Hand-over after the visit to the lunar start-up.

They need a small two-wheeled exploration rover, the scout that a larger rover lets down into lava tubes. Their geologists want the first one for this season's field trials and can't start without it, so nothing may wait on long preparation. After that they expect two a year. These units work on Earth only, in dry sand and dust, in air up to 40 °C. Vacuum and launch come later.

What they asked for:

- It rides in a bay of 350 mm across, 270 mm long and 180 mm high.
- Mass is 2 kg, ready to run.
- It runs two hours on its own battery at an average of 10 W. The battery is changed in the field with the wheels on.
- It does at least 70 mm/s on level sand, climbs 15 degrees on its own and passes over stones 30 mm high.
- It survives a drop of 100 mm onto one wheel on hard ground.
- Set down on its tether, it takes knocks of 56 N wherever it touches first.
- The operators steer by radio or along the tether. They must see ahead in the dark and know the distance to an obstacle.
- Anyone standing by can stop the wheels with one movement of the hand.

The tether is theirs and fixed. It is a 4 mm cable with 24 V and RS-485, on an M8 four-pole plug. The plug must never carry the pull. That goes through the cable's own grip, which ends in a 4 mm quick link opening 5.5 mm. They proof-load it to 100 N, in line and from the side. The slack end must not be bent tighter than a 12 mm radius.

Sand worries them most: their last test rig stopped when grit reached the bearings. They also expect to open the machine often, with ordinary hand tools and perhaps a simple spanner that we supply.

The designer's answer:

## What the ground asks of two wheels

I take 2.11 kg, or 20.7 N, from the parts as I add them up. A 15 degree climb needs 20.7 × sin 15° × 0.08 m = 0.43 N m from both wheels together. A 30 mm stone is harder. A wheel carrying 8.5 N climbs it on a lever of 62 mm, which takes 0.53 N m. The drop is the worst load: I estimate 850 N on the wheel that lands.

The wheels are 160 mm across. With 140 mm, the lowest point ahead of the tail's slope would stand 26 mm over the ground, too low for the stones. With 160 mm it stands at 36 mm.

## Something must hold the body still

When the wheels push, the body wants to turn the other way. It could hang as a pendulum, but 1.2 kg hanging 20 mm below the axle resists only 0.24 N m. The climb needs 0.43, and there is no room to hang the weight much lower. So the rover gets a tail.

A plain skid would be simplest, but it drags in sand. I use two free rollers, 44 mm across and 30 mm wide, 118 mm behind the axle. On the 15 degree climb they carry about 6.6 N and should sink just under 10 mm in loose sand. The tail's lower edge runs 10.5 mm above their track, and a keel of 31.5 degrees leads stones under it.

Two 3 mm plates of 7075-T6, 15 mm apart, form the tail. They also arch 82 mm above the axle. If the rover rolls over, it lands on the arch with its body nearly level.

## Wheels that grip sand and can be cut from sheet

A wheel milled from one block would turn most of a 160 mm billet into chips. Instead, sixteen flat blades per wheel serve as both cleats and spokes. They are laser-cut from 3 mm 7075-T6, all 32 to one drawing. At the rim they follow at a pitch of 31 mm, so on hard ground the axle rises and falls by 1.3 mm. A 32 mm wide band, 12 mm inside the running edge, shares a blow among neighbouring blades. It is 5052, which can be rolled and welded.

The blades' roots sit in slots of a 7075 hub. A screwed ring closes the slots and hooks every root, so metal carries the load and epoxy only beds it. I estimate 370 MPa in the root of the landing blade, against a yield of 470.

## Drives that never feel the wheel's weight

Both gearmotors lie on the axle line, 68 mm long each, with 4 mm between their ends. Each has a 516:1 gearhead rated at 1 N m, with a peak of 1.5 N m set by limiting the current to 0.44 A. At 12 rpm the rover does π × 160 × 12 / 60 = 100 mm/s.

Hanging the wheel on the gearhead's 6 mm shaft is a poor bet in the drop: 850 N on a lever of only 10 mm gives 400 MPa, and the gearhead's own bearings take the whole blow. So each wheel has its own 12 mm shaft of 7075 in two ball bearings, 22.5 mm apart. The inner one is a 6001, 28 mm across and 8 mm wide. A slimmer 6901 is rated at 1460 N, and would see about 1680 N if the tread's inner edge lands first. The bearings' carrier is screwed to the drive tube's rim, which is notched to let the tube's own screws past. An Oldham coupling, good for 1.7 N m, passes torque alone and takes up 0.2 mm of offset.

The tread's flat is centred 48.5 mm inboard of the hub's inner face, so the drop bends the shaft by 41 N m. That is 243 MPa in the full section and about 300 at the keyseat.

## A frame inside, a thin hull outside

A load-bearing nylon hull would have to take those moments at its screws. I prefer a milled 6061 tray, 30 mm high, that carries drives, boards, battery, sensors and tail. The two shells then carry only themselves and the antenna. They are sintered PA12 with 2 mm walls: no mould to wait for, and the antenna works through the roof. A carbon laminate would need moulds and would block the radio.

At two rovers a year the metal parts are turned, milled or laser-cut. That asks for round parts with few chuckings, flat parts without bends, save for the rolled band, and inside corners that a cutter can leave.

## Keeping sand out

Closed-cell foam shuts every joint of the hull. Flat gaskets go from 2 to 1.4 mm, and rings from 2.2 to 1.5. At each wheel, sand meets a labyrinth first, where the hub's bell overlaps the hull's collar by 13 mm, and then a PTFE lip. The tail's bearings have rubber seals, and the rollers reach 6 mm over their housing. No wire crosses a turning joint.

## The tether pulls on the tail

The quick link hangs in an eye behind the rollers, in a tongue 5 mm thick that passes its 5.5 mm opening. Hung from there, the rover goes down nose first, with its camera toward the landing place. The pull runs through foot, plates and root into the frame. From the side, 100 N acts 87 mm behind the rear panel and loads each of the root's two M4 screws with about 580 N. The slack end lies under a nylon clamp and runs in an open loop to its socket.

## Eyes, power and the stop

A milled aluminium head in the nose holds a wide-angle camera, an infrared range sensor and two lamps. The bought pack has three lithium-ion cells and 32 Wh. Its cradle is also the belly's hatch, so four screws release it with the wheels on. Its leads let it down 50 mm to be unplugged.

Two stacked boards hold the charger, the motor bridges and a controller with radio. A red plug at the rear cuts the motor supply with one pull. The leads end in keyed plugs, and the three sensor leads differ in their number of ways.

## Building it and opening it

Tail root and panel parts go on the frame first, then the drives, sensor head and boards. The shells close round them, and the finished tail is bolted on. The wheels come last but for the battery and the stop plug, because their bells cover the hull's collars. To open the hull, each wheel comes off with one cap and a pin spanner.

## Check against the brief

The model doesn't yet have three changes named below: it still has the heavier parts and the small outer wheel bearings, and it lacks the pin spanner.

- **Bay:** met, at 303 × 236 × 161 mm over caps, wheels, eye and arch, in a space of 350 × 270 × 180.
- **Mass:** missed, at an estimated 2.11 kg. I keep the heavy rollers because they hold the tail down. Before release, at least 110 g, plus whatever the changes for the drop add, must come off the frame, drive tubes, shells, sensor head and hub caps instead, on average on the axle line or ahead of it. How thin these may get has to be worked out against the drop, the knocks and the tether's pull, and the finished rover has to be weighed.
- **Two hours at 10 W:** met, 20 Wh out of 32.
- **Speed:** to be tested. The wheels' edges run at 100 mm/s at 11.1 V and about 80 on a nearly empty pack, and slip in the sand comes off that.
- **15 degree climb:** to be tested. The torque is there, but the sand must give a friction of at least 0.40, and more by the drag of the sunk rollers, which has yet to be worked out.
- **30 mm stones:** to be tested. The body clears them by about 6 mm on firm ground, but wheels that sink in sand use that up, and the tail has to ride over them.
- **100 mm drop:** to be tested, and the weakest point. If the tread's inner edge lands first, the inner wheel bearing sees 850 × 46.5 / 22.5 = 1760 N against a static rating of 2360. The outer one sees 1760 - 850 = 910 N against 915, which leaves nothing to spare. Before release it must give way to a stronger one, such as the 6901, with a wider seat and seal. The band may yield slightly; how far is still to be calculated, and if it stays bent, its 1.5 mm must grow.
- **56 N knocks:** to be tested. At a roller's outer edge they put 70 MPa into its axle; the arch is less certain, and its bending under a sideways knock has to be calculated before release, as has a knock on the 2 mm shells.
- **Tether:** link and plug met. The clamp's mouths keep the 12 mm while the cable leaves them by up to 37 degrees upward, so the bend of the free loop and the 100 N proof pull are to be tested.
- **Sand and 40 °C:** to be tested. The charger may reach about 100 °C, so its cooling and the pack's temperature during charging must be settled by calculation before release.
- **Steering, sight in the dark and range:** provided; to be tested in use.
- **Hand stop:** one pull cuts the motors' supply. There is no brake, so whether the gearheads alone hold the rover on a slope is to be tested.
- **Battery change and opening with hand tools:** met for the battery; to open the hull, the wheels' caps need the pin spanner, with 3 mm pins 22 mm apart, which must still be added to the parts.
- **Two a year, with no long preparation:** met for the parts we make, as no piece needs a mould. Delivery times of the bought ones, gearmotors first, aren't shown and have to be asked before a date is promised.

One weakness lies outside the list. The weight sits only 21 mm behind the axle, so reversing can use just 20.7 × 0.021 = 0.43 N m before the tail lifts. Going down nose first, the rover tips at about atan(21/69) = 17 degrees. The controller eases the drives as soon as the tail lifts, and anything beyond 16 is taken on the tether. That is only a degree short of tipping, so the angle has to be confirmed by tilting the finished rover.

design.py (build123d, millimetres) builds the pieces and their assembly, and ends with product, the parts list, where each made piece names the folder of its shop programs. Its other words: bodies: what moves as one, the first standing still; joins: how the copies of a body hold; joints: a tree, each at 0 in the pose drawn; holds_by: the pair that keeps a setting, or hand, or load; rolls: how it runs on the floor; cables: drawn only; order: each copy with the way it comes from, and how far; show: about six seconds of the product at work; comes_out: pulls right out; along: threaded on before the wire is fixed; yearly: how many are made in a year; spec: the ratings, loads, sizes and flows of such a product; drives: what moves each axis. Part 1 of 3:

FILE: design.py
"""Two-wheeled lunar micro rover. x runs along the axle, the nose points to -y."""
import functools
import math

from build123d import *


# ---- Wheel. Places along the axle count from the middle of the rover.
WHEEL_R = 80
BLADES = 16
BLADE_T = 3
BLADE_TIP_X = 66
BLADE_NOSE_R = 5
WHEEL_FACE_X = 140
BLADE_LEG = 11
BLADE_HOLES, BLADE_HOLE_D, BLADE_HOLE_PITCH, BLADE_HOLE_INSET = 12, 2.8, 5.5, 5
TREAD_FLAT_X, TREAD_R, TREAD_CORNER_R, TREAD_ANGLE = 86, 80, 24, 31
BLADE_THROAT_R = 19
TAB_L, TAB_PLAY = 12, 0.4  # each blade's tab stands in a closed slot of the rim band, and keeps it from walking off
BAND_R, BAND_T, BAND_X, BAND_W = 68, 1.5, 70, 32
WHEEL_TURN = 14
BLADE_STEP = 360 / BLADES
AXLE_Z = WHEEL_R * math.cos(math.radians(BLADE_STEP - WHEEL_TURN)) + BLADE_T / 2 * math.sin(math.radians(BLADE_STEP - WHEEL_TURN))

HUB_X, HUB_L, HUB_D, HUB_NOSE_L, HUB_NOSE_D = 127, 11, 42, 1.5, 19
HUB_BOSS_D, HUB_GROOVE_D, HUB_SLOT_W, HUB_SLOT_DEEP, HUB_SLOT_FLARE = 24, 30.8, 3.2, 7, (0.5, 1)
# The ring roofs the hub's slots from end to end, so a blade's root bears on floor and ring, and its rib hooks into a notch in every root.
# Epoxy only beds the roots and tabs. The ring is waxed and comes off; a blade is then drawn out hot
SOCKET_PLAY, SOCKET_LEAD, ROOT_FILLET = 0.1, 0.5, 0.5  # of a blade in its socket
RING_BORE, RING_T, RING_PCD, RING_SINK_D, RING_THREAD_L = 8.5, 2.5, 18, 6.8, 7
RIB_D, RIB_BORE, RIB_H, RIB_PLAY = HUB_GROOVE_D - 2 * SOCKET_PLAY, 28.2, 1.5, 0.2
RING_X = HUB_X + HUB_L
DOME_X, DOME_D, DOME_WALL, DOME_END, DOME_STRAIGHT, DOME_R = 91, 62, 1, 1.2, 17, 23
DOME_RIM_D, DOME_RIM_L = 63, 5
DOME_L = HUB_X - DOME_X
HUB_NOSE_CORNER = 0.1  # the largest fillet that lets the housing down on the hub's face
CAP_X, CAP_D, CAP_LAND, CAP_H = RING_X + RING_T, 34, 3, 11
CAP_THREAD_L = 7.5  # the cap is the wheel's nut
SPANNER_PITCH, SPANNER_PIN, SPANNER_FLOOR, SPANNER_TURN = 22, 3, 3, 120  # two holes for a pin spanner
SPOT_FACE_D, SPOT_FACE_Z = 4, 6.7  # a level start in the dome for each hole

# ---- Drive, the same on both sides
MOTOR_X, MOTOR_D, GEARHEAD_L, MOTOR_CAN_L, ENCODER_L = 70, 22, 39, 24, 5
MOTOR_BOSS_D, MOTOR_BOSS_L, MOTOR_PCD, MOTOR_THREAD_L = 12, 2, 17, 4
MOTOR_SHAFT_D, MOTOR_SHAFT_L, MOTOR_FLAT, MOTOR_FLAT_L = 6, 15, 0.5, 10
# Oldham coupling, size 19: it takes up 0.2 of offset, so that the gearhead carries torque alone. Its second hub is the wheel shaft's head.
COUPLING_X, COUPLING_D, COUPLING_HUB_L, DISC_L, DISC_BORE, DISC_GAP = 76, 19, 6.5, 6.5, 7, 0.25
TENON_W, TENON_H, TENON_PLAY = 4, 2.5, 0.02
DISC_X = COUPLING_X + COUPLING_HUB_L + DISC_GAP
SET_SCREW, SET_SCREW_AT, SET_SCREW_L, KEY_HOLE = 4, COUPLING_HUB_L / 2, 6, 3
TUBE_D, TUBE_BORE, TUBE_SPIGOT_L, TUBE_WALL_T, TUBE_ROOM_D = 26, 22.6, 4, 3, 22
TUBE_FLANGE_D, TUBE_FLANGE_T, TUBE_RIM_D, TUBE_RIM_T = 52, 3, 44, 6
TUBE_BOLTS = (21, 41)  # pitch of the four M3, up and lengthwise
CARRIER_X, CARRIER_L, CARRIER_PCD, CARRIER_FLANGE_D, CARRIER_FLANGE_T, CARRIER_SKIRT = 91, 32.5, 38, 48, 4, 2
CARRIER_BELL_D, CARRIER_BELL_L, CARRIER_NOSE_D, CARRIER_WAIST_D = 32, 13, 26, 21.6  # the shells' seat closes round the bell
# Ball bearings: place, outside, width, and outside of the inner ring. The 6001 locates, between a shoulder and the tube's face; the 6801 floats in its seat.
BEARING_BORE, END_PLAY, FLOAT = 12, 0.05, 1
BEARING_CORNER = 0.3  # the largest fillet that a 6001 takes at its shoulders
FIXED_X, FIXED_D, FIXED_W, FIXED_LAND = CARRIER_X, 28, 8, 17
FLOATING_X, FLOATING_D, FLOATING_W, FLOATING_LAND = 115, 21, 5, 14.9
SEAL_D, SEAL_W, SEAL_WALL, SEAL_LIP, SEAL_GRIP = 23, 2.5, 1.5, 0.5, 0.12  # the sleeve widens the lip by the grip, 1.7%
SEAL_BARB, SEAL_BARB_L, SEAL_GROOVE_D, SEAL_GROOVE_W = 0.2, 1, 23.6, 1.2  # the barb keeps the press fit in when the PTFE creeps
SLEEVE_D, SLEEVE_BORE, SLEEVE_FLANGE_D, SLEEVE_FLANGE_T = 14.5, 12.1, 23, 1.5  # its flange keeps sand off the seal
SPACER_X, SLEEVE_X = FIXED_X + FIXED_W, FLOATING_X + FLOATING_W
SPACER_L, SLEEVE_L = FLOATING_X - SPACER_X, HUB_X - HUB_NOSE_L - SLEEVE_X
SHAFT_X, SHAFT_END_X, SHAFT_COLLAR_D, SHAFT_COLLAR_L = DISC_X + DISC_L + DISC_GAP - TENON_H, 146.5, 15.5, 0.5
SHAFT_THREAD, SHAFT_PITCH, SHAFT_RELIEF_D, SHAFT_RELIEF_L = 8, 1, 6.6, 2
KEY_X, KEY_W, KEY_L, KEY_SUNK, KEY_RISE = 131.5, 4, 10, 2.5, 1.8  # DIN 6885 A 4 x 4 x 10
PILOT_PLAY = 0.03

# ---- Hull: its side view, clockwise from the chin (y, z, corner radius), and how the flanks run into the shoulders
HULL_CORNERS = [(-58, -18, 5), (-58, 17, 5), (-39, 32, 3), (45, 38, 12), (60, 22, 8),
                (60, -31, 8), (55, -41, 5), (-27, -41, 10)]
HULL_CROWN = 2.5  # degrees by which each side bows
# x, how far the front and the rear have gone over into the shoulder, the bevel all round, and the step down from the roof's raised middle
HULL_ROWS = [(30, 0, 0, 0, 0), (32.5, 0.09, 0.008, 0.7, 0.3), (35, 0.22, 0.03, 1.3, 1.2), (38, 0.42, 0.11, 1.5, 1.3), (42, 0.65, 0.3, 1.2, 0.9),
             (46, 0.82, 0.49, 0.7, 0.5), (51, 0.93, 0.69, 0.3, 0.2), (57, 0.985, 0.87, 0.1, 0), (63, 1, 0.97, 0, 0), (68, 1, 1, 0, 0)]
SHOULDER_R, SHOULDER_END_X = 31, 90
COLLAR_R, COLLAR_L = 29, 14  # reaches under the hub housing as a labyrinth
WALL = 2
COLLAR_END_X = SHOULDER_END_X + COLLAR_L
SHELL_PLAY = 0.5
POST_D, POST_SEAT = 9, 5
SHELL_POSTS = [(s * x, y) for x, y in ((30.5, -38), (42.5, 35)) for s in (-1, 1)]
SHOULDER_POSTS = [(s * 60, y) for y in (-24, 24) for s in (-1, 1)]
INSERT_D, INSERT_L = 4, 5

# ---- Dust seals of closed-cell foam. Flat ones are squeezed from 2 to 1.4, and rings from 2.2 to 1.5.
GASKET_T, GASKET_GAP, GASKET_W, GASKET_RING_GAP, GROOVE_W = 2, 1.4, 2.2, 1.5, 2.3
SEAM_FLANGE_H, SEAM_LAND = 3, 1
SEAM_END_X, SEAM_COLLAR_Y, SEAM_SHOULDER_Y = (size - GASKET_W for size in (COLLAR_END_X, COLLAR_R, SHOULDER_R))
# The middle of the seam's groove, from the nose round the shoulder to the rear panel (x, y, corner radius)
SEAM_LINE = [(20, -58), (27.6, -58), (31.6, -52.8, 12), (37, -42.4, 30), (45, -31.8, 20), (57.5, -SEAM_SHOULDER_Y, 25), (76, -SEAM_SHOULDER_Y, 20),
             (86, -SEAM_COLLAR_Y, 20), (SEAM_END_X, -SEAM_COLLAR_Y, 3), (SEAM_END_X, SEAM_COLLAR_Y, 3), (86, SEAM_COLLAR_Y, 20), (76, SEAM_SHOULDER_Y, 20),
             (60, SEAM_SHOULDER_Y, 22), (46, 41.6, 60), (33.5, 58.8), (20, 58.8)]
LIP_X, LIP_L, LIP_T = 70, 10, 1.2  # four lips lead the upper shell onto the lower

# ---- Inner frame
FRAME_HALF, FRAME_H, FRAME_FLOOR, FRAME_SIDE = 38, 30, 3, 5
FRAME_FRONT, FRAME_BACK, PANEL_T, PANEL_HALF = -54.5, 61, 6, 35
FRAME_CORNER_R = 4.2
FRAME_WINDOWS = [(44, -42, -18), (56, -10, 28), (48, 36, 52)]  # width, from y, to y
SIDE_WINDOWS, SIDE_WINDOW_H = [(-46, -26), (26, 50)], 11  # from y, to y
FRAME_TOP, FLOOR_Z, PANEL_Y = FRAME_H / 2, FRAME_FLOOR - FRAME_H / 2, FRAME_BACK - PANEL_T
EAR_X, EAR_FRONT, EAR_BACK = 46, 31, 39  # its root fillet clears the drive tube's flange
TETHER_AT, SWITCH_AT, STOP_AT = (20, -3), (-19.5, 1), (-27.5, -8)
PANEL_HOLES = [(TETHER_AT, 10.2), (SWITCH_AT, 12.2)]  # of the M8 panel socket and the 12 mm push button
STOP_THREAD, STOP_PITCH, STOP_THREAD_L, STOP_FLANGE_T, STOP_NOSE_L, STOP_GRIP_L, STOP_EYE = 7, 0.5, 9, 1, 7, 26, 23  # push-pull socket and its plug
SWITCH_BARREL, SWITCH_THREAD_L, SWITCH_HEAD, SWITCH_HEAD_H, SWITCH_BUTTON, SWITCH_TRAVEL = 12, 12, 14, 1.5, 9, 1.5
SWITCH_DEPTH, SWITCH_TAB_L, SWITCH_TAB_X, SWITCH_NUT, SWITCH_NUT_T, SWITCH_PANEL = 18, 5, 2.5, 14, 3, 2

# ---- Sensor head
PLATE_Y, PLATE_W, PLATE_H, PLATE_T, PLATE_CORNER = -57, 58, 26, 6.5, 1.5
HOOD_W, HOOD_T, HOOD_BEVEL = 26, 4, 1.5
FUNNEL_W, FUNNEL_H, FUNNEL_CORNER, LENS_HOLE = 20, 18, 2.5, 8
RANGE_X, RANGE_W, RANGE_H, RANGE_CORNER = -22, 6, 11, 1.1
LAMP_X, LAMP_PITCH, LAMP_HOLE, LAMP_MOUTH = 22, 12.5, 5.1, 8.5
LAMPS = [(LAMP_X, s * LAMP_PITCH / 2) for s in (-1, 1)]
WINDOW_D, WINDOW_T, WINDOW_SEAT_D, WINDOW_DEEP = 14, 1, 14.2, 5.5
RANGE_BOARD = (9, 16, 2)
BRACKET_W, BRACKET_T, BRACKET_CORNER = 56, 8, 2
BRACKET_H = -2 * FLOOR_Z
PLATE_SCREWS = [(x, z) for x in (-15, 15) for z in (-8.5, 8.5)]  # beside the camera board, so the plate goes on after focusing
CAMERA_SCREWS = [(-9, 0), (9, 0)]  # board camera with M12 x 0.5 lens
BRACKET_SCREWS = [(x, 5.5) for x in (-9, 9)]
LENS_THREAD, LENS_PITCH, FOCUS_SCREW_AT = 12, 0.5, (0, 3, BRACKET_H / 2)  # S-mount, locked by an M2 set screw
LAMP_SEAT_D, LAMP_SEAT, RANGE_WAY_D, HEAD_SINK_D, HEAD_SINK = 6.2, 5.5, 8.5, 4.2, 3

# ---- Tail (y, z from the axle, corner radius)
TAIL_T, TAIL_GAP = 3, 15
# Two wide rollers on one axle take the drag off the wheels. In loose sand they sink 6 at rest and 10 in driving; the frames stand 10.5 above their track.
# Their weight holds the tail down with 0.43 N m: in reverse over level rock or sand, and on a descent of 16 degrees. Beyond that the controller eases
# the drives as soon as the attitude sensor finds the tail lifting, and steeper ground is taken on the tether
ROLLER_D, ROLLER_W, ROLLER_Y, ROLLER_GAP, ROLLER_CHAMFER, ROLLER_SHOULDER_R = 44, 30, 118, 3, 1, 3
DISH_D, DISH_FLOOR_D, DISH_DEEP = 35, 27, 11
ROLLER_X, ROLLER_AT = TAIL_GAP / 2 + TAIL_T + ROLLER_GAP, (ROLLER_Y, ROLLER_D / 2 - AXLE_Z)
# Ball bearings 686-2RS, with rubber seals: bore, outside, width, outside of the inner ring. Each roller reaches over the housing's nose as a labyrinth
TAIL_BEARING_BORE, TAIL_BEARING_D, TAIL_BEARING_W, TAIL_BEARING_LAND = 6, 13, 5, 8.2
TAIL_BEARING_CORNER = 0.15  # the largest fillet that a 686 takes at its shoulders
HOUSING_D, HOUSING_NOSE_D, HOUSING_BORE, LABYRINTH_L, LABYRINTH_GAP = 18, 16, 11, 6, 1
AXLE_COLLAR_D, AXLE_SEAT_L, AXLE_THREAD_L = 8, 9, 7.5
HOUSING_END = ROLLER_X + LABYRINTH_L
TAIL_BEARING_X, AXLE_END = HOUSING_END - TAIL_BEARING_W, HOUSING_END + AXLE_SEAT_L
FOOT_R, FOOT_FRONT, FOOT_SLOPE, FOOT_HOLES = 11.5, 22, 15, [(-17, 2.5), (-16, -5.5)]  # from the rollers' axis
KEEL_TIP, KEEL_ANGLE, KEEL_Z, HEEL_Y = (56, -43), 31.5, ROLLER_AT[1] - FOOT_R, 127  # the keel leads an edge from the belly to the rollers
KEEL_END_Y = KEEL_TIP[0] + (KEEL_TIP[1] - KEEL_Z) / math.tan(math.radians(KEEL_ANGLE))
TAIL_OUTLINE = [(61.5, 0.5, 4), (135, 109.5, 15.5), (146.5, 10, 120), (HEEL_Y, KEEL_Z, FOOT_R), (KEEL_END_Y, KEEL_Z, 8), (*KEEL_TIP, 2), (61.5, -32, 10)]
TAIL_WINDOWS = [[(75.5, 9, 2), (130.5, 91, 11.5), (140, 9.5, 3)],
                [(96, 2.5, 4), (138.5, 3, 3), (128, -42, 4), (104, -42, 6), (87, -15, 6)],
                [(68, -13, 2), (93, -58, 2), (68, -43, 3)]]
TAIL_BOLTS = [(68, 0), (78, 0), (78, -7)]
# The tether's pull ends in its own cable grip, whose 4 mm quick link (DIN 56927) hangs in the foot's eye, behind frames and rollers, and swings freely there.
# Its slack end is laid in from above between the frames, plug and all: under the clamp, and in an open loop over the right frame to the socket
EYE_R, EYE_D, EYE_MOUTH, EYE_T, EYE_ROOT = 7.5, 7, 10, 5, 21  # the tongue passes the link's opening of 5.5
TETHER_D, TETHER_SQUEEZE, TETHER_PLAY = 4, 0.8, 0.4
FLARE_R, CHEEK_FLARE, ROOF_FLARE = 2.5 * TETHER_D, 4, 2  # the clamp's mouths bend the tether by three diameters' radius
CLAMP_Y, CLAMP_L, CLAMP_W, CLAMP_H, CLAMP_THREAD_L = -3, 44, TAIL_GAP - 0.6, 7.5, 6
CLAMP_SCREWS = [(s * 4.7, -9) for s in (-1, 1)]
ROOT_L, ROOT_H, ROOT_SUNK, ROOT_BOLT_PITCH, ROOT_CORNER = 23, 24, 1, 14, 3
ROOT_Y = FRAME_BACK - ROOT_SUNK
LUG_X, LUG_W, LUG_T, LUG_REACH, LUG_TOP = 29.5, 14, 3, 9, 21
LUG_H, LUG_SCREW_Z, LUG_SCREW_PITCH, LUG_EYE = 13, 11, 5.5, (8, 3)

# ---- Battery and boards
PACK_W, PACK_L, PACK_H, PACK_Y = 56, 68, 19, 13  # three 18650 cells side by side
PAD_W, PAD_L, PAD_T, PAD_SQUEEZE = 44, 8, 4, 1.3
PADS_Y = (-14, 32)
CRADLE_WALL, CRADLE_EAR_D, CRADLE_SEAT, CRADLE_PLAY = 2.5, 8, 6, 0.5
CRADLE_W, CRADLE_L = PACK_W + 2 * CRADLE_PLAY, PACK_L + 2 * CRADLE_PLAY  # inside
WELL_T, CRADLE_BOSS_D = 1.5, 6  # the lower shell lines the cradle up to a ledge, which takes its gasket
LEDGE_Z = -FRAME_TOP - WELL_T
PACK_PLUG_AT, PACK_PLUG_W, PACK_PLUG_H, PACK_SOCKET_L, PACK_PLUG_L = (2, 19.5), 10, 5.4, 17, 7  # Micro-Fit 3.0 pair, on foam tape on the pack's top
CRADLE_SCREWS = [(s * 34.5, y) for y in (-28, 42) for s in (-1, 1)]
PACK_TOP = -FRAME_TOP - PAD_T + PAD_SQUEEZE
PACK_PLUG_Z = PACK_TOP + GASKET_T
BOARD_W, BOARD_L, BOARD_T, BOARD_CORNER, BOARD_HOLE = 66, 67, 1.6, 3, 2.7
BOARD_Y, BOARD_PITCH, STANDOFF_L = 2, (59, 60), 6
BOARD_SCREWS = [(sx * BOARD_PITCH[0] / 2, BOARD_Y + sy * BOARD_PITCH[1] / 2) for sx in (-1, 1) for sy in (-1, 1)]
COMPUTER_Z = FRAME_TOP + BOARD_T + STANDOFF_L
# JST PH sockets under the power board: x, y on the board, ways
POWER_SOCKETS = {"left motor": (-11, -23, 6), "right motor": (11, -23, 6), "tether": (-18, 18, 4), "battery": (-5, 18, 3), "stop": (8, 18, 2), "switch": (20, 18, 2)}
PH_H = 8
# JST SH sockets at the computer board's front edge: x, ways. No two have the same number of ways, so their leads can't be swapped
SENSOR_SOCKETS = {"range": (-17, 4), "camera": (0, 8), "lamps": (17, 5)}
SH_L, SH_H = 6, 2.9
STACK_AT = (0, -13)  # 2 x 10 stacking connector, 2 mm pitch
MODULE_AT, MODULE_SIZE, MODULE_CAN, COAX_AT, COAX_H = (0, 17.1), (18, 19.2, 0.8), (15.8, 17.6, 3.2), (6, 7.1), 2.5  # ESP32-S3-WROOM-1U, with its U.FL socket
# The antenna is stuck under the nylon roof, behind both boards and 15 clear of all metal; a carbon shell takes a glass-fibre window there
ANTENNA_AT, ANTENNA_TILT, ANTENNA_SIZE = (0, 46.5, 32), 30, (35, 7, 0.2)
ANTENNA_SEAT = Pos(*ANTENNA_AT) * Rot(-ANTENNA_TILT, 0, 0)

# ---- Metric threads: pitch, clearance hole, socket head's diameter, key
THREADS = {2: (0.4, 2.4, 3.8, 1.5), 2.5: (0.45, 2.9, 4.5, 2), 3: (0.5, 3.4, 5.5, 2.5), 4: (0.7, 4.5, 7, 3)}
UP, DOWN = (Align.CENTER, Align.CENTER, Align.MIN), (Align.CENTER, Align.CENTER, Align.MAX)


def clearance(size):
    return THREADS[size][1]


def tap_drill(size):
    return size - THREADS[size][0]


def drilled_depth(size, depth):
    """How deep a blind hole is drilled for that depth of thread."""
    return depth + 2 * THREADS[size][0]


def around(diameter, count=4, start=45):
    return [(diameter / 2 * math.cos(a), diameter / 2 * math.sin(a)) for a in (math.radians(start + 360 * k / count) for k in range(count))]


def grid(pitch_x, pitch_y):
    return [(sx * pitch_x / 2, sy * pitch_y / 2) for sx in (-1, 1) for sy in (-1, 1)]


def both_sides(half):
    """An outline that is symmetric about x = 0, from its right half."""
    return half + [(-x, *rest) for x, *rest in reversed(half)]


def outline(corners):
    """A face through corners (u, v) or (u, v, radius)."""
    with BuildSketch(mode=Mode.PRIVATE) as sketch:
        with BuildLine():
            Polyline(*[c[:2] for c in corners], close=True)
        make_face()
        for u, v, *radius in corners:
            if radius:
                fillet(sketch.vertices().sort_by_distance((u, v))[0], radius[0])
    return sketch.sketch.face()


def half_section(points):
    """The section of a turned piece through (r, z), or (r, z, R) where an arc leads there."""
    with BuildSketch(Plane.XZ, mode=Mode.PRIVATE) as sketch:
        with BuildLine():
            for a, b in zip(points, points[1:] + points[:1]):
                RadiusArc(a[:2], b[:2], b[2]) if len(b) == 3 else Line(a[:2], b[:2])
        make_face()
    return sketch.sketch.face()


def blind_thread(size, depth):
    """A tapped hole that goes down from z = 0, to be subtracted."""
    return Solid.revolve(half_section([(0, 0), (size / 2, 0), (size / 2, -depth), (tap_drill(size) / 2, -depth),
                                       (tap_drill(size) / 2, -drilled_depth(size, depth)), (0, -drilled_depth(size, depth))]), 360, Axis.Z)


def facing_front(y, spots):
    """Places (x, z) on a face at y that looks forward."""
    return [Location((x, y, z), (90, 0, 0)) for x, z in spots]


def facing_back(y, spots):
    return [Location((x, y, z), (-90, 0, 0)) for x, z in spots]


def facing_down(z, spots):
    return [Location((x, y, z), (180, 0, 0)) for x, y in spots]


def facing_side(side, x, spots):
    """Places (y, z) on the left (-1) or right (1) face at that distance from the middle."""
    return [Location((side * x, y, z), (0, side * 90, 0)) for y, z in spots]


# ======== Wheel

def tread_line(inset):
    """The blade's running edge, or a line that far inside it, from the inboard tip to the outer face."""
    slope = math.radians(TREAD_ANGLE)
    crown = Vector(TREAD_FLAT_X, WHEEL_R - TREAD_R)
    bend = crown + Vector(math.sin(slope), math.cos(slope)) * TREAD_R
    corner = Vector(WHEEL_FACE_X - TREAD_CORNER_R, bend.Y - TREAD_CORNER_R * math.cos(slope))
    with BuildLine(mode=Mode.PRIVATE) as line:
        flat = Line((BLADE_TIP_X + BLADE_NOSE_R, WHEEL_R - inset), (TREAD_FLAT_X, WHEEL_R - inset))
        arc = JernArc(flat @ 1, (1, 0), TREAD_R - inset, -TREAD_ANGLE)
        TangentArc(arc @ 1, (WHEEL_FACE_X - inset, corner.Y), tangent=arc % 1)
    return line.wire()


def make_blade():
    """x along the axle, y from it."""
    tread, holes = tread_line(0), tread_line(BLADE_HOLE_INSET)
    root, leg, hub, hook = HUB_BOSS_D / 2 + SOCKET_PLAY, WHEEL_FACE_X - BLADE_LEG, HUB_D / 2 + 0.5, RIB_BORE / 2 - RIB_PLAY
    floor, lid, past_rib = RING_X - HUB_SLOT_DEEP, RING_X - SOCKET_PLAY, RIB_D / 2 + RIB_PLAY
    notch = [(lid, past_rib + RIB_H), (lid - RIB_H, past_rib), (lid - RIB_H, hook), (lid, hook)]
    with BuildPart() as blade:
        with BuildSketch() as flat:
            with BuildLine():
                add(tread)
                foot = Polyline(tread @ 1, (WHEEL_FACE_X, hub), (lid, hub), *notch, (lid, root), (floor, root), (floor, hub), (leg, hub), (leg, 45))
                throat = JernArc(foot @ 1, (0, 1), BLADE_THROAT_R, 62)
                RadiusArc(throat @ 1, (BAND_X + BAND_W, BAND_R), -40)
                Line((BAND_X + BAND_W, BAND_R), (BLADE_TIP_X + BLADE_NOSE_R + 1, BAND_R))
                ThreePointArc((BLADE_TIP_X + BLADE_NOSE_R + 1, BAND_R), (BLADE_TIP_X, (BAND_R + WHEEL_R) / 2), tread @ 0)
            make_face()
            chamfer(flat.vertices().group_by(Axis.Y)[0], SOCKET_LEAD)
            fillet([flat.vertices().sort_by_distance((x, hub))[0] for x in (floor, lid)], ROOT_FILLET)
            with Locations((BAND_X + BAND_W / 2, BAND_R)):
                RectangleRounded(TAB_L, 2 * BAND_T, SOCKET_LEAD)
            with Locations(*[holes @ (k * BLADE_HOLE_PITCH / holes.length) for k in range(BLADE_HOLES)]):
                Circle(BLADE_HOLE_D / 2, mode=Mode.SUBTRACT)
        extrude(amount=BLADE_T)
    return blade.part


# A slot of the band, (across, along the axle)
BAND_SLOT = both_sides([((BLADE_T + TAB_PLAY) / 2, (BAND_W + end * (TAB_L + TAB_PLAY)) / 2) for end in (1, -1)])


def make_rim_band():
    slot = Solid.extrude(Plane.YZ.offset(-2 * BAND_T) * outline(BAND_SLOT), (4 * BAND_T, 0, 0))
    with BuildPart() as band:
        with BuildSketch():
            Circle(BAND_R)
            Circle(BAND_R - BAND_T, mode=Mode.SUBTRACT)
        extrude(amount=BAND_W)
        with PolarLocations(BAND_R, BLADES):
            add(slot, mode=Mode.SUBTRACT)
    return band.part


# Turned pieces are given as (r, z): the outside from the inboard end outward, and the bore the same way.
HUB_OUTSIDE = [(HUB_NOSE_D / 2 - 0.5, -HUB_NOSE_L), ((HUB_NOSE_D - PILOT_PLAY) / 2, 0.5 - HUB_NOSE_L), ((HUB_NOSE_D - PILOT_PLAY) / 2, 0),
               (HUB_D / 2 - 0.5, 0), (HUB_D / 2, 0.5), (HUB_D / 2, HUB_L)]
HUB_INSIDE = [(BEARING_BORE / 2 + 0.3, -HUB_NOSE_L), (BEARING_BORE / 2, 0.3 - HUB_NOSE_L), (BEARING_BORE / 2, HUB_L)]
# One side of a blade's slot, (from the axis, across), from its flared mouth inward
HUB_SLOT_SIDE = [(HUB_D / 2 + HUB_SLOT_FLARE[1], HUB_SLOT_W / 2 + 2 * HUB_SLOT_FLARE[0]), (HUB_D / 2 - HUB_SLOT_FLARE[1], HUB_SLOT_W / 2), (HUB_BOSS_D / 2 + 0.2, HUB_SLOT_W / 2)]


def make_hub():
    slot = outline(HUB_SLOT_SIDE + [(r, -across) for r, across in reversed(HUB_SLOT_SIDE)])
    with BuildPart() as hub:
        revolve(half_section(HUB_OUTSIDE + HUB_INSIDE[::-1]), Axis.Z)
        with BuildSketch(Plane.XY.offset(HUB_L)):
            Circle(HUB_GROOVE_D / 2)
            Circle(HUB_BOSS_D / 2, mode=Mode.SUBTRACT)  # the blades end on this boss, which sets the wheel's roundness
            with PolarLocations(0, BLADES):
                add(slot)
        extrude(amount=-HUB_SLOT_DEEP, mode=Mode.SUBTRACT)
        with Locations((0, 0, HUB_L)):
            Box(BEARING_BORE / 2 + KEY_RISE, KEY_W, HUB_L + HUB_NOSE_L, align=(Align.MIN, Align.CENTER, Align.MAX), mode=Mode.SUBTRACT)
            with Locations(*around(RING_PCD)):
                add(blind_thread(3, RING_THREAD_L), mode=Mode.SUBTRACT)
    return hub.part


RING_OUTSIDE = [(RIB_D / 2 - 0.3, -RIB_H), (RIB_D / 2, 0.3 - RIB_H), (RIB_D / 2, 0), (HUB_D / 2, 0), (HUB_D / 2, RING_T - 0.5), (HUB_D / 2 - 0.5, RING_T)]
RING_INSIDE = [(RIB_BORE / 2 + 0.3, -RIB_H), (RIB_BORE / 2, 0.3 - RIB_H), (RIB_BORE / 2, 0), (RING_BORE / 2, 0), (RING_BORE / 2, RING_T)]


def make_blade_ring():
    with BuildPart() as lid:
        revolve(half_section(RING_OUTSIDE + RING_INSIDE[::-1]), Axis.Z)
        with Locations((0, 0, RING_T)), Locations(*around(RING_PCD)):
            CounterSinkHole(clearance(3) / 2, RING_SINK_D / 2, RING_T, 90)
    return lid.part


def dome_radius(arc_r, z):
    return DOME_D / 2 - DOME_R + math.sqrt(arc_r ** 2 - (z - DOME_STRAIGHT) ** 2)


DOME_OUTSIDE = [(DOME_RIM_D / 2, 0), (DOME_RIM_D / 2, DOME_RIM_L - (DOME_RIM_D - DOME_D) / 2), (DOME_D / 2, DOME_RIM_L),
                (DOME_D / 2, DOME_STRAIGHT), (dome_radius(DOME_R, DOME_L), DOME_L, -DOME_R)]
DOME_INSIDE = [(DOME_D / 2 - DOME_WALL + 0.4, 0), (DOME_D / 2 - DOME_WALL, 0.4), (DOME_D / 2 - DOME_WALL, DOME_STRAIGHT),
               (dome_radius(DOME_R - DOME_WALL, DOME_L - DOME_END), DOME_L - DOME_END, DOME_WALL - DOME_R),
               (HUB_NOSE_D / 2, DOME_L - DOME_END), (HUB_NOSE_D / 2, DOME_L)]


def make_hub_housing():
    with BuildPart() as dome:
        revolve(half_section([(0, 0), *DOME_OUTSIDE, (0, DOME_L)]), Axis.Z)
        revolve(half_section([(0, 0), *DOME_INSIDE, (0, DOME_L)]), Axis.Z, mode=Mode.SUBTRACT)
    return dome.part


CAP_R = ((CAP_D / 2) ** 2 + (CAP_H - CAP_LAND) ** 2) / (2 * (CAP_H - CAP_LAND))
CAP_OUTSIDE = [(CAP_D / 2, 0), (CAP_D / 2, CAP_LAND), (0, CAP_H, -CAP_R)]
CAP_INSIDE = [(SHAFT_THREAD / 2, 0), (SHAFT_THREAD / 2, CAP_THREAD_L)]
CAP_DRILL, CAP_DRILLED = SHAFT_THREAD - SHAFT_PITCH, CAP_THREAD_L + 2 * SHAFT_PITCH
SPANNER_HOLES = around(SPANNER_PITCH, 2, SPANNER_TURN)


def make_hub_cap():
    with BuildPart() as cap:
        revolve(half_section([*CAP_OUTSIDE, (0, CAP_THREAD_L), *CAP_INSIDE[::-1]]), Axis.Z)
        Cylinder(CAP_DRILL / 2, CAP_DRILLED, align=UP, mode=Mode.SUBTRACT)
        with Locations(*[(x, y, SPANNER_FLOOR) for x, y in SPANNER_HOLES]):
            Cylinder(SPANNER_PIN / 2, CAP_H, align=UP, mode=Mode.SUBTRACT)
        with Locations(*[(x, y, SPOT_FACE_Z) for x, y in SPANNER_HOLES]):
            Cylinder(SPOT_FACE_D / 2, CAP_H, align=UP, mode=Mode.SUBTRACT)
    return cap.part


# ======== Drive

TUBE_L, TUBE_WALL_Z, KEY_HOLE_Z = CARRIER_X - FRAME_HALF, MOTOR_X - FRAME_HALF, COUPLING_X + SET_SCREW_AT - FRAME_HALF
TUBE_OUTSIDE = [(TUBE_D / 2 - 0.5, -TUBE_SPIGOT_L), ((TUBE_D - PILOT_PLAY) / 2, 0.5 - TUBE_SPIGOT_L), ((TUBE_D - PILOT_PLAY) / 2, 0),
                (TUBE_FLANGE_D / 2, 0), (TUBE_FLANGE_D / 2, TUBE_FLANGE_T), (TUBE_D / 2, TUBE_FLANGE_T), (TUBE_D / 2, TUBE_L - TUBE_RIM_T),
                ((TUBE_RIM_D - PILOT_PLAY) / 2, TUBE_L - TUBE_RIM_T), ((TUBE_RIM_D - PILOT_PLAY) / 2, TUBE_L - 0.5), (TUBE_RIM_D / 2 - 0.5, TUBE_L)]
TUBE_INBOARD = [(TUBE_BORE / 2 + 0.3, -TUBE_SPIGOT_L), (TUBE_BORE / 2, 0.3 - TUBE_SPIGOT_L), (TUBE_BORE / 2, TUBE_WALL_Z),
                (MOTOR_BOSS_D / 2 + 0.3, TUBE_WALL_Z), (MOTOR_BOSS_D / 2, TUBE_WALL_Z + 0.3), (MOTOR_BOSS_D / 2, TUBE_WALL_Z + TUBE_WALL_T)]
TUBE_OUTBOARD = [(TUBE_ROOM_D / 2, TUBE_WALL_Z + TUBE_WALL_T), (TUBE_ROOM_D / 2, TUBE_L)]


def make_drive_tube():
    with BuildPart() as tube:
        revolve(half_section(TUBE_OUTSIDE + (TUBE_INBOARD + TUBE_OUTBOARD)[::-1]), Axis.Z)
        with Locations((FRAME_H, 0), (-FRAME_H, 0)):
            Box(FRAME_H, TUBE_FLANGE_D, TUBE_FLANGE_T, align=UP, mode=Mode.SUBTRACT)  # flats, level with the frame
        with Locations(*grid(*TUBE_BOLTS)):
            Cylinder(clearance(3) / 2, TUBE_FLANGE_T, align=UP, mode=Mode.SUBTRACT)
        with Locations((0, 0, TUBE_WALL_Z)), Locations(*around(MOTOR_PCD)):
            Cylinder(clearance(2.5) / 2, TUBE_WALL_T, align=UP, mode=Mode.SUBTRACT)
        with Locations((0, 0, TUBE_L)), Locations(*around(CARRIER_PCD)):
            Cylinder(3 / 2, TUBE_RIM_T, align=DOWN, mode=Mode.SUBTRACT)
        with Locations((0, 0, TUBE_L)), Locations(*grid(*TUBE_BOLTS)):
            Cylinder(THREADS[3][2] / 2 + 0.4, TUBE_RIM_T, align=DOWN, mode=Mode.SUBTRACT)  # notches let the tube's own screws past the rim
        with Locations(*facing_side(1, TUBE_D / 2, [(0, KEY_HOLE_Z)])):
            Cylinder(KEY_HOLE / 2, TUBE_D / 2, align=DOWN, mode=Mode.SUBTRACT)  # a key reaches the set screw here
    return tube.part


FIXED_SEAT, FLOATING_SEAT, SEAL_SEAT = FIXED_W + END_PLAY, FLOATING_X - FLOAT - CARRIER_X, CARRIER_L - SEAL_W
CARRIER_OUTSIDE = [(CARRIER_FLANGE_D / 2, -CARRIER_SKIRT), (CARRIER_FLANGE_D / 2, CARRIER_FLANGE_T), (CARRIER_BELL_D / 2, CARRIER_FLANGE_T),
                   (CARRIER_BELL_D / 2, CARRIER_BELL_L), (CARRIER_NOSE_D / 2, CARRIER_BELL_L), (CARRIER_NOSE_D / 2, CARRIER_L - 0.3), (CARRIER_NOSE_D / 2 - 0.3, CARRIER_L)]
# The pilot and both seats, H7, are bored in one chucking
CARRIER_INBOARD = [(TUBE_RIM_D / 2 + 0.3, -CARRIER_SKIRT), (TUBE_RIM_D / 2, 0.3 - CARRIER_SKIRT), (TUBE_RIM_D / 2, 0), (FIXED_D / 2 + 0.3, 0), (FIXED_D / 2, 0.3),
                   (FIXED_D / 2, FIXED_SEAT), (CARRIER_WAIST_D / 2, FIXED_SEAT), (CARRIER_WAIST_D / 2, FLOATING_SEAT - 1), (FLOATING_D / 2, FLOATING_SEAT),
                   (FLOATING_D / 2, SEAL_SEAT - 0.3)]
CARRIER_OUTBOARD = [(FLOATING_D / 2 + 0.3, SEAL_SEAT), (SEAL_D / 2, SEAL_SEAT), (SEAL_D / 2, CARRIER_L - 0.3), (SEAL_D / 2 + 0.3, CARRIER_L)]


def make_bearing_carrier():
    with BuildPart() as carrier:
        revolve(half_section(CARRIER_OUTSIDE + (CARRIER_INBOARD + CARRIER_OUTBOARD)[::-1]), Axis.Z)
        with Locations(*around(CARRIER_PCD)):
            Cylinder(clearance(3) / 2, CARRIER_FLANGE_T, align=UP, mode=Mode.SUBTRACT)
        with Locations((0, 0, SEAL_SEAT)):
            Cylinder(SEAL_GROOVE_D / 2, SEAL_GROOVE_W, align=UP, mode=Mode.SUBTRACT)  # for the seal's barb
    return carrier.part


SHAFT_L, SHAFT_SHOULDER = SHAFT_END_X - SHAFT_X, FIXED_X - SHAFT_X
SHAFT_SEAT, SHAFT_STEP, KEY_Z = SLEEVE_X - SHAFT_X, RING_X - 0.3 - SHAFT_X, KEY_X - SHAFT_X
SHAFT_OUTSIDE = [(COUPLING_D / 2, 0), (COUPLING_D / 2, SHAFT_SHOULDER - SHAFT_COLLAR_L), (SHAFT_COLLAR_D / 2, SHAFT_SHOULDER - SHAFT_COLLAR_L),
                 (SHAFT_COLLAR_D / 2, SHAFT_SHOULDER), (BEARING_BORE / 2, SHAFT_SHOULDER), (BEARING_BORE / 2, SHAFT_SEAT + 0.5),
                 ((BEARING_BORE - PILOT_PLAY) / 2, SHAFT_SEAT + 1), ((BEARING_BORE - PILOT_PLAY) / 2, SHAFT_STEP - 0.3), (BEARING_BORE / 2 - 0.3, SHAFT_STEP),
                 (SHAFT_THREAD / 2, SHAFT_STEP), (SHAFT_THREAD / 2, SHAFT_L - 0.7), (SHAFT_THREAD / 2 - 0.7, SHAFT_L)]


def make_wheel_shaft():
    with BuildPart() as shaft:
        revolve(half_section([(0, 0), *SHAFT_OUTSIDE, (0, SHAFT_L)]), Axis.Z)
        with BuildSketch(Plane.XY.offset(SHAFT_STEP)):
            Circle(SHAFT_THREAD / 2)
            Circle(SHAFT_RELIEF_D / 2, mode=Mode.SUBTRACT)
        extrude(amount=SHAFT_RELIEF_L, mode=Mode.SUBTRACT)
        with GridLocations(0, COUPLING_D + TENON_W, 1, 2):
            Box(COUPLING_D + 1, COUPLING_D, TENON_H, align=UP, mode=Mode.SUBTRACT)  # leaves the tenon for the coupling's disc
        with BuildSketch(Plane.YZ.offset(BEARING_BORE / 2 - KEY_SUNK)):
            with Locations((0, KEY_Z)):
                SlotOverall(KEY_L, KEY_W, rotation=90)
        extrude(amount=KEY_W, mode=Mode.SUBTRACT)
    return shaft.part


def ring(outside, bore, length):
    with BuildPart() as part:
        with BuildSketch():
            Circle(outside / 2)
            Circle(bore / 2, mode=Mode.SUBTRACT)
        extrude(amount=length)
    return part.part


def make_bearing_spacer():
    return ring(SLEEVE_D, SLEEVE_BORE, SPACER_L)


SLEEVE_OUTSIDE = [(SLEEVE_D / 2 - 0.3, 0), (SLEEVE_D / 2, 0.5), (SLEEVE_D / 2, SLEEVE_L - SLEEVE_FLANGE_T),
                  (SLEEVE_FLANGE_D / 2, SLEEVE_L - SLEEVE_FLANGE_T), (SLEEVE_FLANGE_D / 2, SLEEVE_L)]


def make_seal_sleeve():
    with BuildPart() as sleeve:
        revolve(half_section([(SLEEVE_BORE / 2, 0), *SLEEVE_OUTSIDE, (SLEEVE_BORE / 2, SLEEVE_L)]), Axis.Z)
    return sleeve.part


SEAL_OUTSIDE = [(SEAL_D / 2 - 0.2, 0), (SEAL_D / 2 + SEAL_BARB, SEAL_BARB_L - 0.2), (SEAL_D / 2 + SEAL_BARB, SEAL_BARB_L),
                (SEAL_D / 2 + 0.04, SEAL_BARB_L), (SEAL_D / 2 + 0.04, SEAL_W)]
SEAL_INSIDE = [(SEAL_D / 2 - SEAL_WALL, 0), (SEAL_D / 2 - SEAL_WALL, SEAL_W - SEAL_LIP), (SLEEVE_D / 2 - SEAL_GRIP, SEAL_W - SEAL_LIP), (SLEEVE_D / 2 - SEAL_GRIP, SEAL_W)]


def make_lip_seal():
    with BuildPart() as seal:
        revolve(half_section(SEAL_OUTSIDE + SEAL_INSIDE[::-1]), Axis.Z)
    return seal.part


# ======== Hull

def hull_section(front, rear, inset, step):
    """The side view, drawn toward the shoulder's circle by so much at the front and at the rear, with the roof lower by the step."""
    sides = zip(HULL_CORNERS, HULL_CORNERS[1:] + HULL_CORNERS[:1])
    normals = [math.degrees(math.atan2(b[0] - a[0], a[1] - b[1])) for a, b in sides]
    way = lambda angle: Vector(1, 0).rotate(Axis.Z, angle)
    spots = []
    for k, (y, z, radius) in enumerate(HULL_CORNERS):
        first, turn, blend = normals[k - 1], (normals[k - 1] - normals[k]) % 360, front if y < 0 else rear
        centre = Vector(y, z) - way(first - turn / 2) * radius / math.cos(math.radians(turn / 2))
        for angle in (first - HULL_CROWN, first - turn + HULL_CROWN):
            spots.append((centre * (1 - blend) - Vector(0, step if z > SHOULDER_R else 0) + way(angle) * (radius + (SHOULDER_R - radius) * blend - inset), angle))
    arcs = []
    for (p, a), (q, b) in zip(spots, spots[1:] + spots[:1]):
        bow = (q - p).rotate(Axis.Z, 90) / 2 * math.tan(math.radians((a - b) % 360 / 4))
        arcs.append(Edge.make_three_point_arc(p, (p + q) / 2 + bow, q))
    return Face(Wire(arcs))


@functools.cache
def skin(depth):
    """The right half of the body, or of what lies that deep under its surface."""
    sections = [Plane.YZ.offset(x - 0.6 * depth) * hull_section(front, rear, bevel + depth, step) for x, front, rear, bevel, step in HULL_ROWS]
    with BuildPart(mode=Mode.PRIVATE) as body:
        extrude(sections[0], sections[0].center().X, dir=(-1, 0, 0))
        loft(sections)
        extrude(sections[-1], SHOULDER_END_X - depth - sections[-1].center().X, dir=(1, 0, 0))
        with BuildSketch(Plane.YZ.offset(SHOULDER_END_X - depth)):
            Circle(COLLAR_R - depth)
        extrude(amount=COLLAR_L)
    return body.part


def shell_posts(side):
    """Posts on the right of the upper (1) or lower (-1) shell: where each ends, facing its partner."""
    spots = [(x, y, side * FRAME_TOP) for x, y in SHELL_POSTS] + [(x, y, 0) for x, y in SHOULDER_POSTS]
    return [Location(spot, (0 if side > 0 else 180, 0, 0)) for spot in spots if spot[0] > 0]


NOSE_W, NOSE_H = PLATE_W + 2 * SHELL_PLAY, PLATE_H + 2 * SHELL_PLAY
PANEL_GASKET_Y, GROOVE_RIM = PANEL_Y + GASKET_T / 2, SEAM_LAND + 0.2
PANEL_SEAT_H = FRAME_H + 2 * (GASKET_RING_GAP + WALL)


def seam(grow):
    """What lies inside the seam's line, grown by so much."""
    with BuildSketch(mode=Mode.PRIVATE) as plan:
        add(outline(SEAM_LINE))
        offset(amount=grow, kind=Kind.INTERSECTION)
    return plan.sketch.face()


def half_shell(side):
    """The right half of a shell with its posts and flange, and a seat for the seal round the sensor plate, the rear panel and the drive."""
    with BuildPart(mode=Mode.PRIVATE) as ribs:
        with BuildSketch():
            with Locations((NOSE_W / 2, 0)):
                Rectangle(COLLAR_END_X, 5 * SHOULDER_R, align=(Align.MIN, Align.CENTER))
            add(seam(-GROOVE_W / 2 - SEAM_LAND), mode=Mode.SUBTRACT)
        extrude(amount=SEAM_FLANGE_H, both=True)
        with Locations(*shell_posts(side)):
            Cylinder(POST_D / 2, 2 * SHOULDER_R, align=UP)
        with Locations((0, PLATE_Y + GASKET_T, 0)):
            Box(NOSE_W + 2 * WALL, PLATE_T, NOSE_H + 2 * WALL, align=(Align.CENTER, Align.MAX, Align.CENTER))
        with Locations((0, PANEL_GASKET_Y, 0)):  # the seat of the panel's seal runs on into the bowed rear wall
            Box(2 * PANEL_HALF, PANEL_T, PANEL_SEAT_H, align=(Align.CENTER, Align.MIN, Align.CENTER))
        with Locations((SEAM_END_X, 0, 0)):
            Cylinder(CARRIER_BELL_D / 2 + GASKET_RING_GAP + WALL, GROOVE_W + 2 * GROOVE_RIM, rotation=(0, 90, 0))
        add(skin(WALL / 2), mode=Mode.INTERSECT)
    with BuildPart(mode=Mode.PRIVATE) as shell:
        add(skin(0))
        add(skin(WALL), mode=Mode.SUBTRACT)
        add(ribs.part)
        with BuildSketch(Plane.XZ.offset(-PANEL_GASKET_Y)):
            RectangleRounded(2 * (PANEL_HALF + GASKET_RING_GAP + WALL), PANEL_SEAT_H, WALL)
            split(bisect_by=Plane.YZ)
        extrude(amount=GROOVE_W / 2 + GROOVE_RIM, both=True)
        split(bisect_by=Plane.XY, keep=Keep.TOP if side > 0 else Keep.BOTTOM)
        with BuildSketch(Plane.XZ.offset(-PLATE_Y)) as nose:
            Rectangle(NOSE_W, NOSE_H)
            chamfer(nose.vertices(), PLATE_CORNER)
        extrude(amount=PLATE_T, both=True, mode=Mode.SUBTRACT)
        for gap, length in ((SHELL_PLAY, 2 * PANEL_T), (GASKET_RING_GAP, GROOVE_W)):
            with Locations((0, PANEL_GASKET_Y, 0)):
                Box(2 * (PANEL_HALF + gap), length, FRAME_H + 2 * gap, mode=Mode.SUBTRACT)
            with Locations((SEAM_END_X, 0, 0)):
                Cylinder(CARRIER_BELL_D / 2 + gap, length, rotation=(0, 90, 0), mode=Mode.SUBTRACT)
    return shell.part


def make_upper_shell():
    half = half_shell(1)
    with BuildPart() as seat:  # a flat for the antenna
        with Locations(ANTENNA_SEAT):
            Box(ANTENNA_SIZE[0] + 2 * SHELL_PLAY, ANTENNA_SIZE[1] + 2 * SHELL_PLAY, WALL, align=UP)
        add(skin(WALL / 2), mode=Mode.INTERSECT)
    with BuildPart() as shell:
        add(half)
        add(seat.part)
        with Locations(*shell_posts(1)):
            Cylinder(INSERT_D / 2, INSERT_L + 2, align=UP, mode=Mode.SUBTRACT)
        mirror(about=Plane.YZ)
    return shell.part


def hatch(margin, top):
    """The battery cradle's plan, wider by the margin, from that height down through the belly."""
    with BuildPart(mode=Mode.PRIVATE) as prism:
        with BuildSketch(Plane.XY.offset(top)):
            with Locations((0, PACK_Y)):
                RectangleRounded(CRADLE_W + 2 * (CRADLE_WALL + margin), CRADLE_L + 2 * (CRADLE_WALL + margin), CRADLE_WALL + margin)
            for x, y in CRADLE_SCREWS:
                toward = Vector(math.copysign(CRADLE_W / 2 - 3, x), y + 9 if y < 0 else y)
                with Locations((toward + Vector(x, y)) / 2):
                    SlotCenterToCenter((toward - Vector(x, y)).length, CRADLE_EAR_D + 2 * margin, rotation=math.degrees(math.atan2(y - toward.Y, x - toward.X)))
        extrude(amount=-SHOULDER_R)
    return prism.part

def make_lower_shell():
    half, lip_y = half_shell(-1), SEAM_SHOULDER_Y - GROOVE_W / 2 - SEAM_LAND - SHELL_PLAY - LIP_T / 2
    with BuildPart() as well:
        add(hatch(SHELL_PLAY + WELL_T, -FRAME_TOP))
        add(skin(WALL / 2), mode=Mode.INTERSECT)
    with BuildPart() as shell:
        add(half)
        add(well.part)
        add(hatch(SHELL_PLAY, LEDGE_Z), mode=Mode.SUBTRACT)
        with Locations((0, PACK_Y, -FRAME_TOP)):
            Box(CRADLE_W, CRADLE_L, WELL_T, align=DOWN, mode=Mode.SUBTRACT)
        with Locations(*facing_down(-FRAME_TOP, CRADLE_SCREWS)):
            Cylinder(clearance(2.5) / 2, WELL_T, align=UP, mode=Mode.SUBTRACT)
        with Locations((LIP_X, lip_y), (LIP_X, -lip_y)):
            Box(LIP_L, LIP_T, SEAM_FLANGE_H, align=UP)
            Box(LIP_L, LIP_T + 2 * SEAM_LAND, SEAM_FLANGE_H, align=DOWN)
        with BuildSketch():
            add(seam(GROOVE_W / 2))
            add(seam(-GROOVE_W / 2), mode=Mode.SUBTRACT)
        extrude(amount=-GASKET_GAP, mode=Mode.SUBTRACT)
        with Locations(*shell_posts(-1)):
            Cylinder(clearance(3) / 2, POST_SEAT, align=UP, mode=Mode.SUBTRACT)
            with Locations((0, 0, POST_SEAT)):
                Cylinder(THREADS[3][2] / 2 + 0.4, 2 * SHOULDER_R, align=UP, mode=Mode.SUBTRACT)
        mirror(about=Plane.YZ)
    return shell.part


# ======== Dust seals

def seam_gasket(end, start_x):
    """The strip in front of (-1) or behind (1) the right drive. It butts against a ring at each end, and is turned over for the left side."""
    with BuildPart() as strip:
        with BuildSketch():
            add(seam(GASKET_W / 2))
            add(seam(-GASKET_W / 2), mode=Mode.SUBTRACT)
            with Locations((start_x, end * (CARRIER_BELL_D / 2 + GASKET_RING_GAP + SHOULDER_R))):
                Rectangle(COLLAR_END_X, 2 * SHOULDER_R, align=(Align.MIN, Align.CENTER), mode=Mode.INTERSECT)
        extrude(amount=GASKET_T)
    return strip.part


def make_front_seam_gasket():
    return seam_gasket(-1, NOSE_W / 2)


def make_rear_seam_gasket():
    return seam_gasket(1, PANEL_HALF + GASKET_RING_GAP)


def make_nose_gasket():
    with BuildPart() as gasket:
        with BuildSketch() as flat:
            Rectangle(BRACKET_W + 2 * GASKET_W, BRACKET_H + 2 * GASKET_W)
            chamfer(flat.vertices(), BRACKET_CORNER)
            RectangleRounded(BRACKET_W, BRACKET_H, BRACKET_CORNER, mode=Mode.SUBTRACT)
        extrude(amount=GASKET_T)
    return gasket.part


def oblong_gasket(width, length, rim, corner):
    with BuildPart() as gasket:
        with BuildSketch():
            RectangleRounded(width + 2 * rim, length + 2 * rim, corner)
            Rectangle(width, length, mode=Mode.SUBTRACT)
        extrude(amount=GASKET_T)
    return gasket.part


def make_panel_gasket():
    return oblong_gasket(2 * PANEL_HALF, FRAME_H, GASKET_W, GASKET_W - GASKET_RING_GAP)


def make_hatch_gasket():
    return oblong_gasket(CRADLE_W, CRADLE_L, CRADLE_WALL, CRADLE_WALL)


def make_carrier_gasket():
    return ring(CARRIER_BELL_D + 2 * GASKET_W, CARRIER_BELL_D, GASKET_T)


# ======== Frame

CHEEK_Y, CHEEK_X, BAY_X, R = PLATE_Y + BRACKET_T, 25.5, FRAME_HALF - FRAME_SIDE, FRAME_CORNER_R
FRAME_OUTLINE = both_sides([(BRACKET_W / 2, FRAME_FRONT, 2), (BRACKET_W / 2 + 1, CHEEK_Y, R), (34.5, -41, 4), (FRAME_HALF, -32, 4), (FRAME_HALF, EAR_FRONT, R),
                            (EAR_X, EAR_FRONT, 3), (EAR_X, EAR_BACK, 3), (FRAME_HALF, EAR_BACK, R), (FRAME_HALF, 46, 4), (PANEL_HALF, 51.5, R), (PANEL_HALF, FRAME_BACK, 1)])
FRAME_BAY = both_sides([(PANEL_HALF, FRAME_FRONT - 8), (PANEL_HALF, CHEEK_Y), (CHEEK_X, CHEEK_Y, 1), (CHEEK_X, -24, 2), (BAY_X, -24, R), (BAY_X, 28, R),
                        (CHEEK_X, 28, 2), (CHEEK_X, 36, 1.5), (BAY_X - 1.5, 36, R), (BAY_X - 1.5, PANEL_Y, R)])
ROOT_BOLTS = [(0, s * ROOT_BOLT_PITCH / 2) for s in (-1, 1)]
LUG_SCREWS = [(s * LUG_X + t * LUG_SCREW_PITCH / 2, LUG_SCREW_Z) for s in (-1, 1) for t in (-1, 1)]
NOSE_SCREWS = [(x, PLATE_Y + y) for x, y in BRACKET_SCREWS]
FRAME_THREAD_L, LUG_THREAD_L = 7, 3.8


def make_frame():
    with BuildPart() as frame:
        extrude(outline(FRAME_OUTLINE), FRAME_TOP, both=True)
        extrude(Plane.XY.offset(FLOOR_Z) * outline(FRAME_BAY), FRAME_H, dir=(0, 0, 1), mode=Mode.SUBTRACT)
        with BuildSketch(Plane.XY.offset(FLOOR_Z)):
            for width, start, end in FRAME_WINDOWS:
                with Locations((0, (start + end) / 2)):
                    RectangleRounded(width, end - start, FRAME_CORNER_R)
        extrude(amount=-FRAME_FLOOR, mode=Mode.SUBTRACT)
        with BuildSketch(Plane.YZ):
            for start, end in SIDE_WINDOWS:
                with Locations(((start + end) / 2, 0)):
                    SlotOverall(end - start, SIDE_WINDOW_H)
        extrude(amount=EAR_X, both=True, mode=Mode.SUBTRACT)
        Cylinder(TUBE_D / 2, 2 * FRAME_HALF, rotation=(0, 90, 0), mode=Mode.SUBTRACT)  # both drive tubes sit in one bore
        for side in (-1, 1):
            with Locations(*facing_side(side, FRAME_HALF, [(0, 0)])):
                Cone(TUBE_D / 2, TUBE_D / 2 + 0.5, 0.5, align=DOWN, mode=Mode.SUBTRACT)
                with Locations(*grid(*TUBE_BOLTS)):
                    Cylinder(3 / 2, FRAME_SIDE + 2, align=DOWN, mode=Mode.SUBTRACT)
        with Locations(*SHELL_POSTS):
            Cylinder(clearance(3) / 2, FRAME_H, mode=Mode.SUBTRACT)
        with Locations(*NOSE_SCREWS):
            Cylinder(clearance(2.5) / 2, FRAME_H, mode=Mode.SUBTRACT)
        with Locations(*[(x, y, FRAME_TOP) for x, y in BOARD_SCREWS], *facing_down(-FRAME_TOP, CRADLE_SCREWS)):
            add(blind_thread(2.5, FRAME_THREAD_L), mode=Mode.SUBTRACT)
        with Locations((0, FRAME_BACK, 0)):
            Box(TAIL_GAP + 0.1, 2 * ROOT_SUNK, FRAME_H, mode=Mode.SUBTRACT)  # groove for the tail root
        with Locations(*facing_back(FRAME_BACK, ROOT_BOLTS)):
            Cylinder(clearance(4) / 2, PANEL_T, align=DOWN, mode=Mode.SUBTRACT)
        with Locations(*facing_back(FRAME_BACK, LUG_SCREWS)):
            add(blind_thread(2.5, LUG_THREAD_L), mode=Mode.SUBTRACT)
        for at, hole in PANEL_HOLES:
            with Locations(*facing_back(FRAME_BACK, [at])):
                Cylinder(hole / 2, PANEL_T, align=DOWN, mode=Mode.SUBTRACT)
        with Locations(*facing_back(FRAME_BACK, [STOP_AT])):
            Cylinder(STOP_THREAD / 2, PANEL_T + FRAME_CORNER_R, align=DOWN, mode=Mode.SUBTRACT)
    return frame.part


# ======== Sensor head; its origin is the middle of the joint between plate and bracket

PLATE_THREAD_L = 4
HOOD_SLOPE = HOOD_BEVEL / math.tan(math.radians(30))


def make_sensor_plate():
    with BuildPart() as plate:
        with BuildSketch(Plane.XZ) as face:
            Rectangle(PLATE_W, PLATE_H)
            chamfer(face.vertices(), PLATE_CORNER)
        extrude(amount=PLATE_T)
        front = -PLATE_T - HOOD_T
        hood = both_sides([(PLATE_H / 2, -PLATE_T), (PLATE_H / 2, front + HOOD_SLOPE), (PLATE_H / 2 - HOOD_BEVEL, front)])
        extrude(Plane.ZY * outline(hood), HOOD_W / 2, both=True)
        for depth in (0, FUNNEL_CORNER - 0.1, HOOD_T):  # the corners' blends run out toward the floor
            with BuildSketch(Plane.XZ.offset(-front - depth)):
                RectangleRounded(FUNNEL_W - 2 * depth, FUNNEL_H - 2 * depth, max(FUNNEL_CORNER - depth, 0.1))
        loft(ruled=True, mode=Mode.SUBTRACT)
        with BuildSketch(Plane.XZ):
            Circle(LENS_HOLE / 2)
            with Locations((RANGE_X, 0)):
                RectangleRounded(RANGE_W, RANGE_H, RANGE_CORNER)
        extrude(amount=PLATE_T, mode=Mode.SUBTRACT)
        with Locations(*facing_front(-PLATE_T, LAMPS)):
            CounterSinkHole(LAMP_HOLE / 2, LAMP_MOUTH / 2, PLATE_T, 90)
        with BuildSketch(Plane.XZ):  # seat of the window
            Circle(WINDOW_SEAT_D / 2)
        extrude(amount=WINDOW_DEEP, mode=Mode.SUBTRACT)
        with BuildSketch(Plane.XZ):  # pocket of the range sensor
            with Locations((RANGE_X, 0)):
                RectangleRounded(RANGE_BOARD[0] + 0.2, RANGE_BOARD[1] + 0.2, 1.6)
        extrude(amount=RANGE_BOARD[2], mode=Mode.SUBTRACT)
        with Locations(*facing_back(0, PLATE_SCREWS)):
            add(blind_thread(2, PLATE_THREAD_L), mode=Mode.SUBTRACT)
    return plate.part


BRACKET_THREAD_L = 6


def make_camera_bracket():
    with BuildPart() as bracket:
        with BuildSketch(Plane.XZ):
            RectangleRounded(BRACKET_W, BRACKET_H, BRACKET_CORNER)
            Circle(LENS_THREAD / 2, mode=Mode.SUBTRACT)
            with Locations((RANGE_X, 0)):
                Circle(RANGE_WAY_D / 2, mode=Mode.SUBTRACT)
            with Locations(*CAMERA_SCREWS):
                Circle(2 / 2, mode=Mode.SUBTRACT)
        extrude(amount=-BRACKET_T)
        with Locations(*facing_back(BRACKET_T, LAMPS)):
            CounterBoreHole(LAMP_HOLE / 2, LAMP_SEAT_D / 2, LAMP_SEAT, BRACKET_T)
        with Locations(*facing_back(BRACKET_T, PLATE_SCREWS)):
            CounterBoreHole(clearance(2) / 2, HEAD_SINK_D / 2, HEAD_SINK, BRACKET_T)
        with Locations(*facing_down(-BRACKET_H / 2, BRACKET_SCREWS)):
            add(blind_thread(2.5, BRACKET_THREAD_L), mode=Mode.SUBTRACT)
        with Locations(FOCUS_SCREW_AT):
            Cylinder(2 / 2, BRACKET_H / 2, align=DOWN, mode=Mode.SUBTRACT)
    return bracket.part


# ======== Tail

TAIL_SCREWS = TAIL_BOLTS + [(ROLLER_AT[0] + y, ROLLER_AT[1] + z) for y, z in FOOT_HOLES]
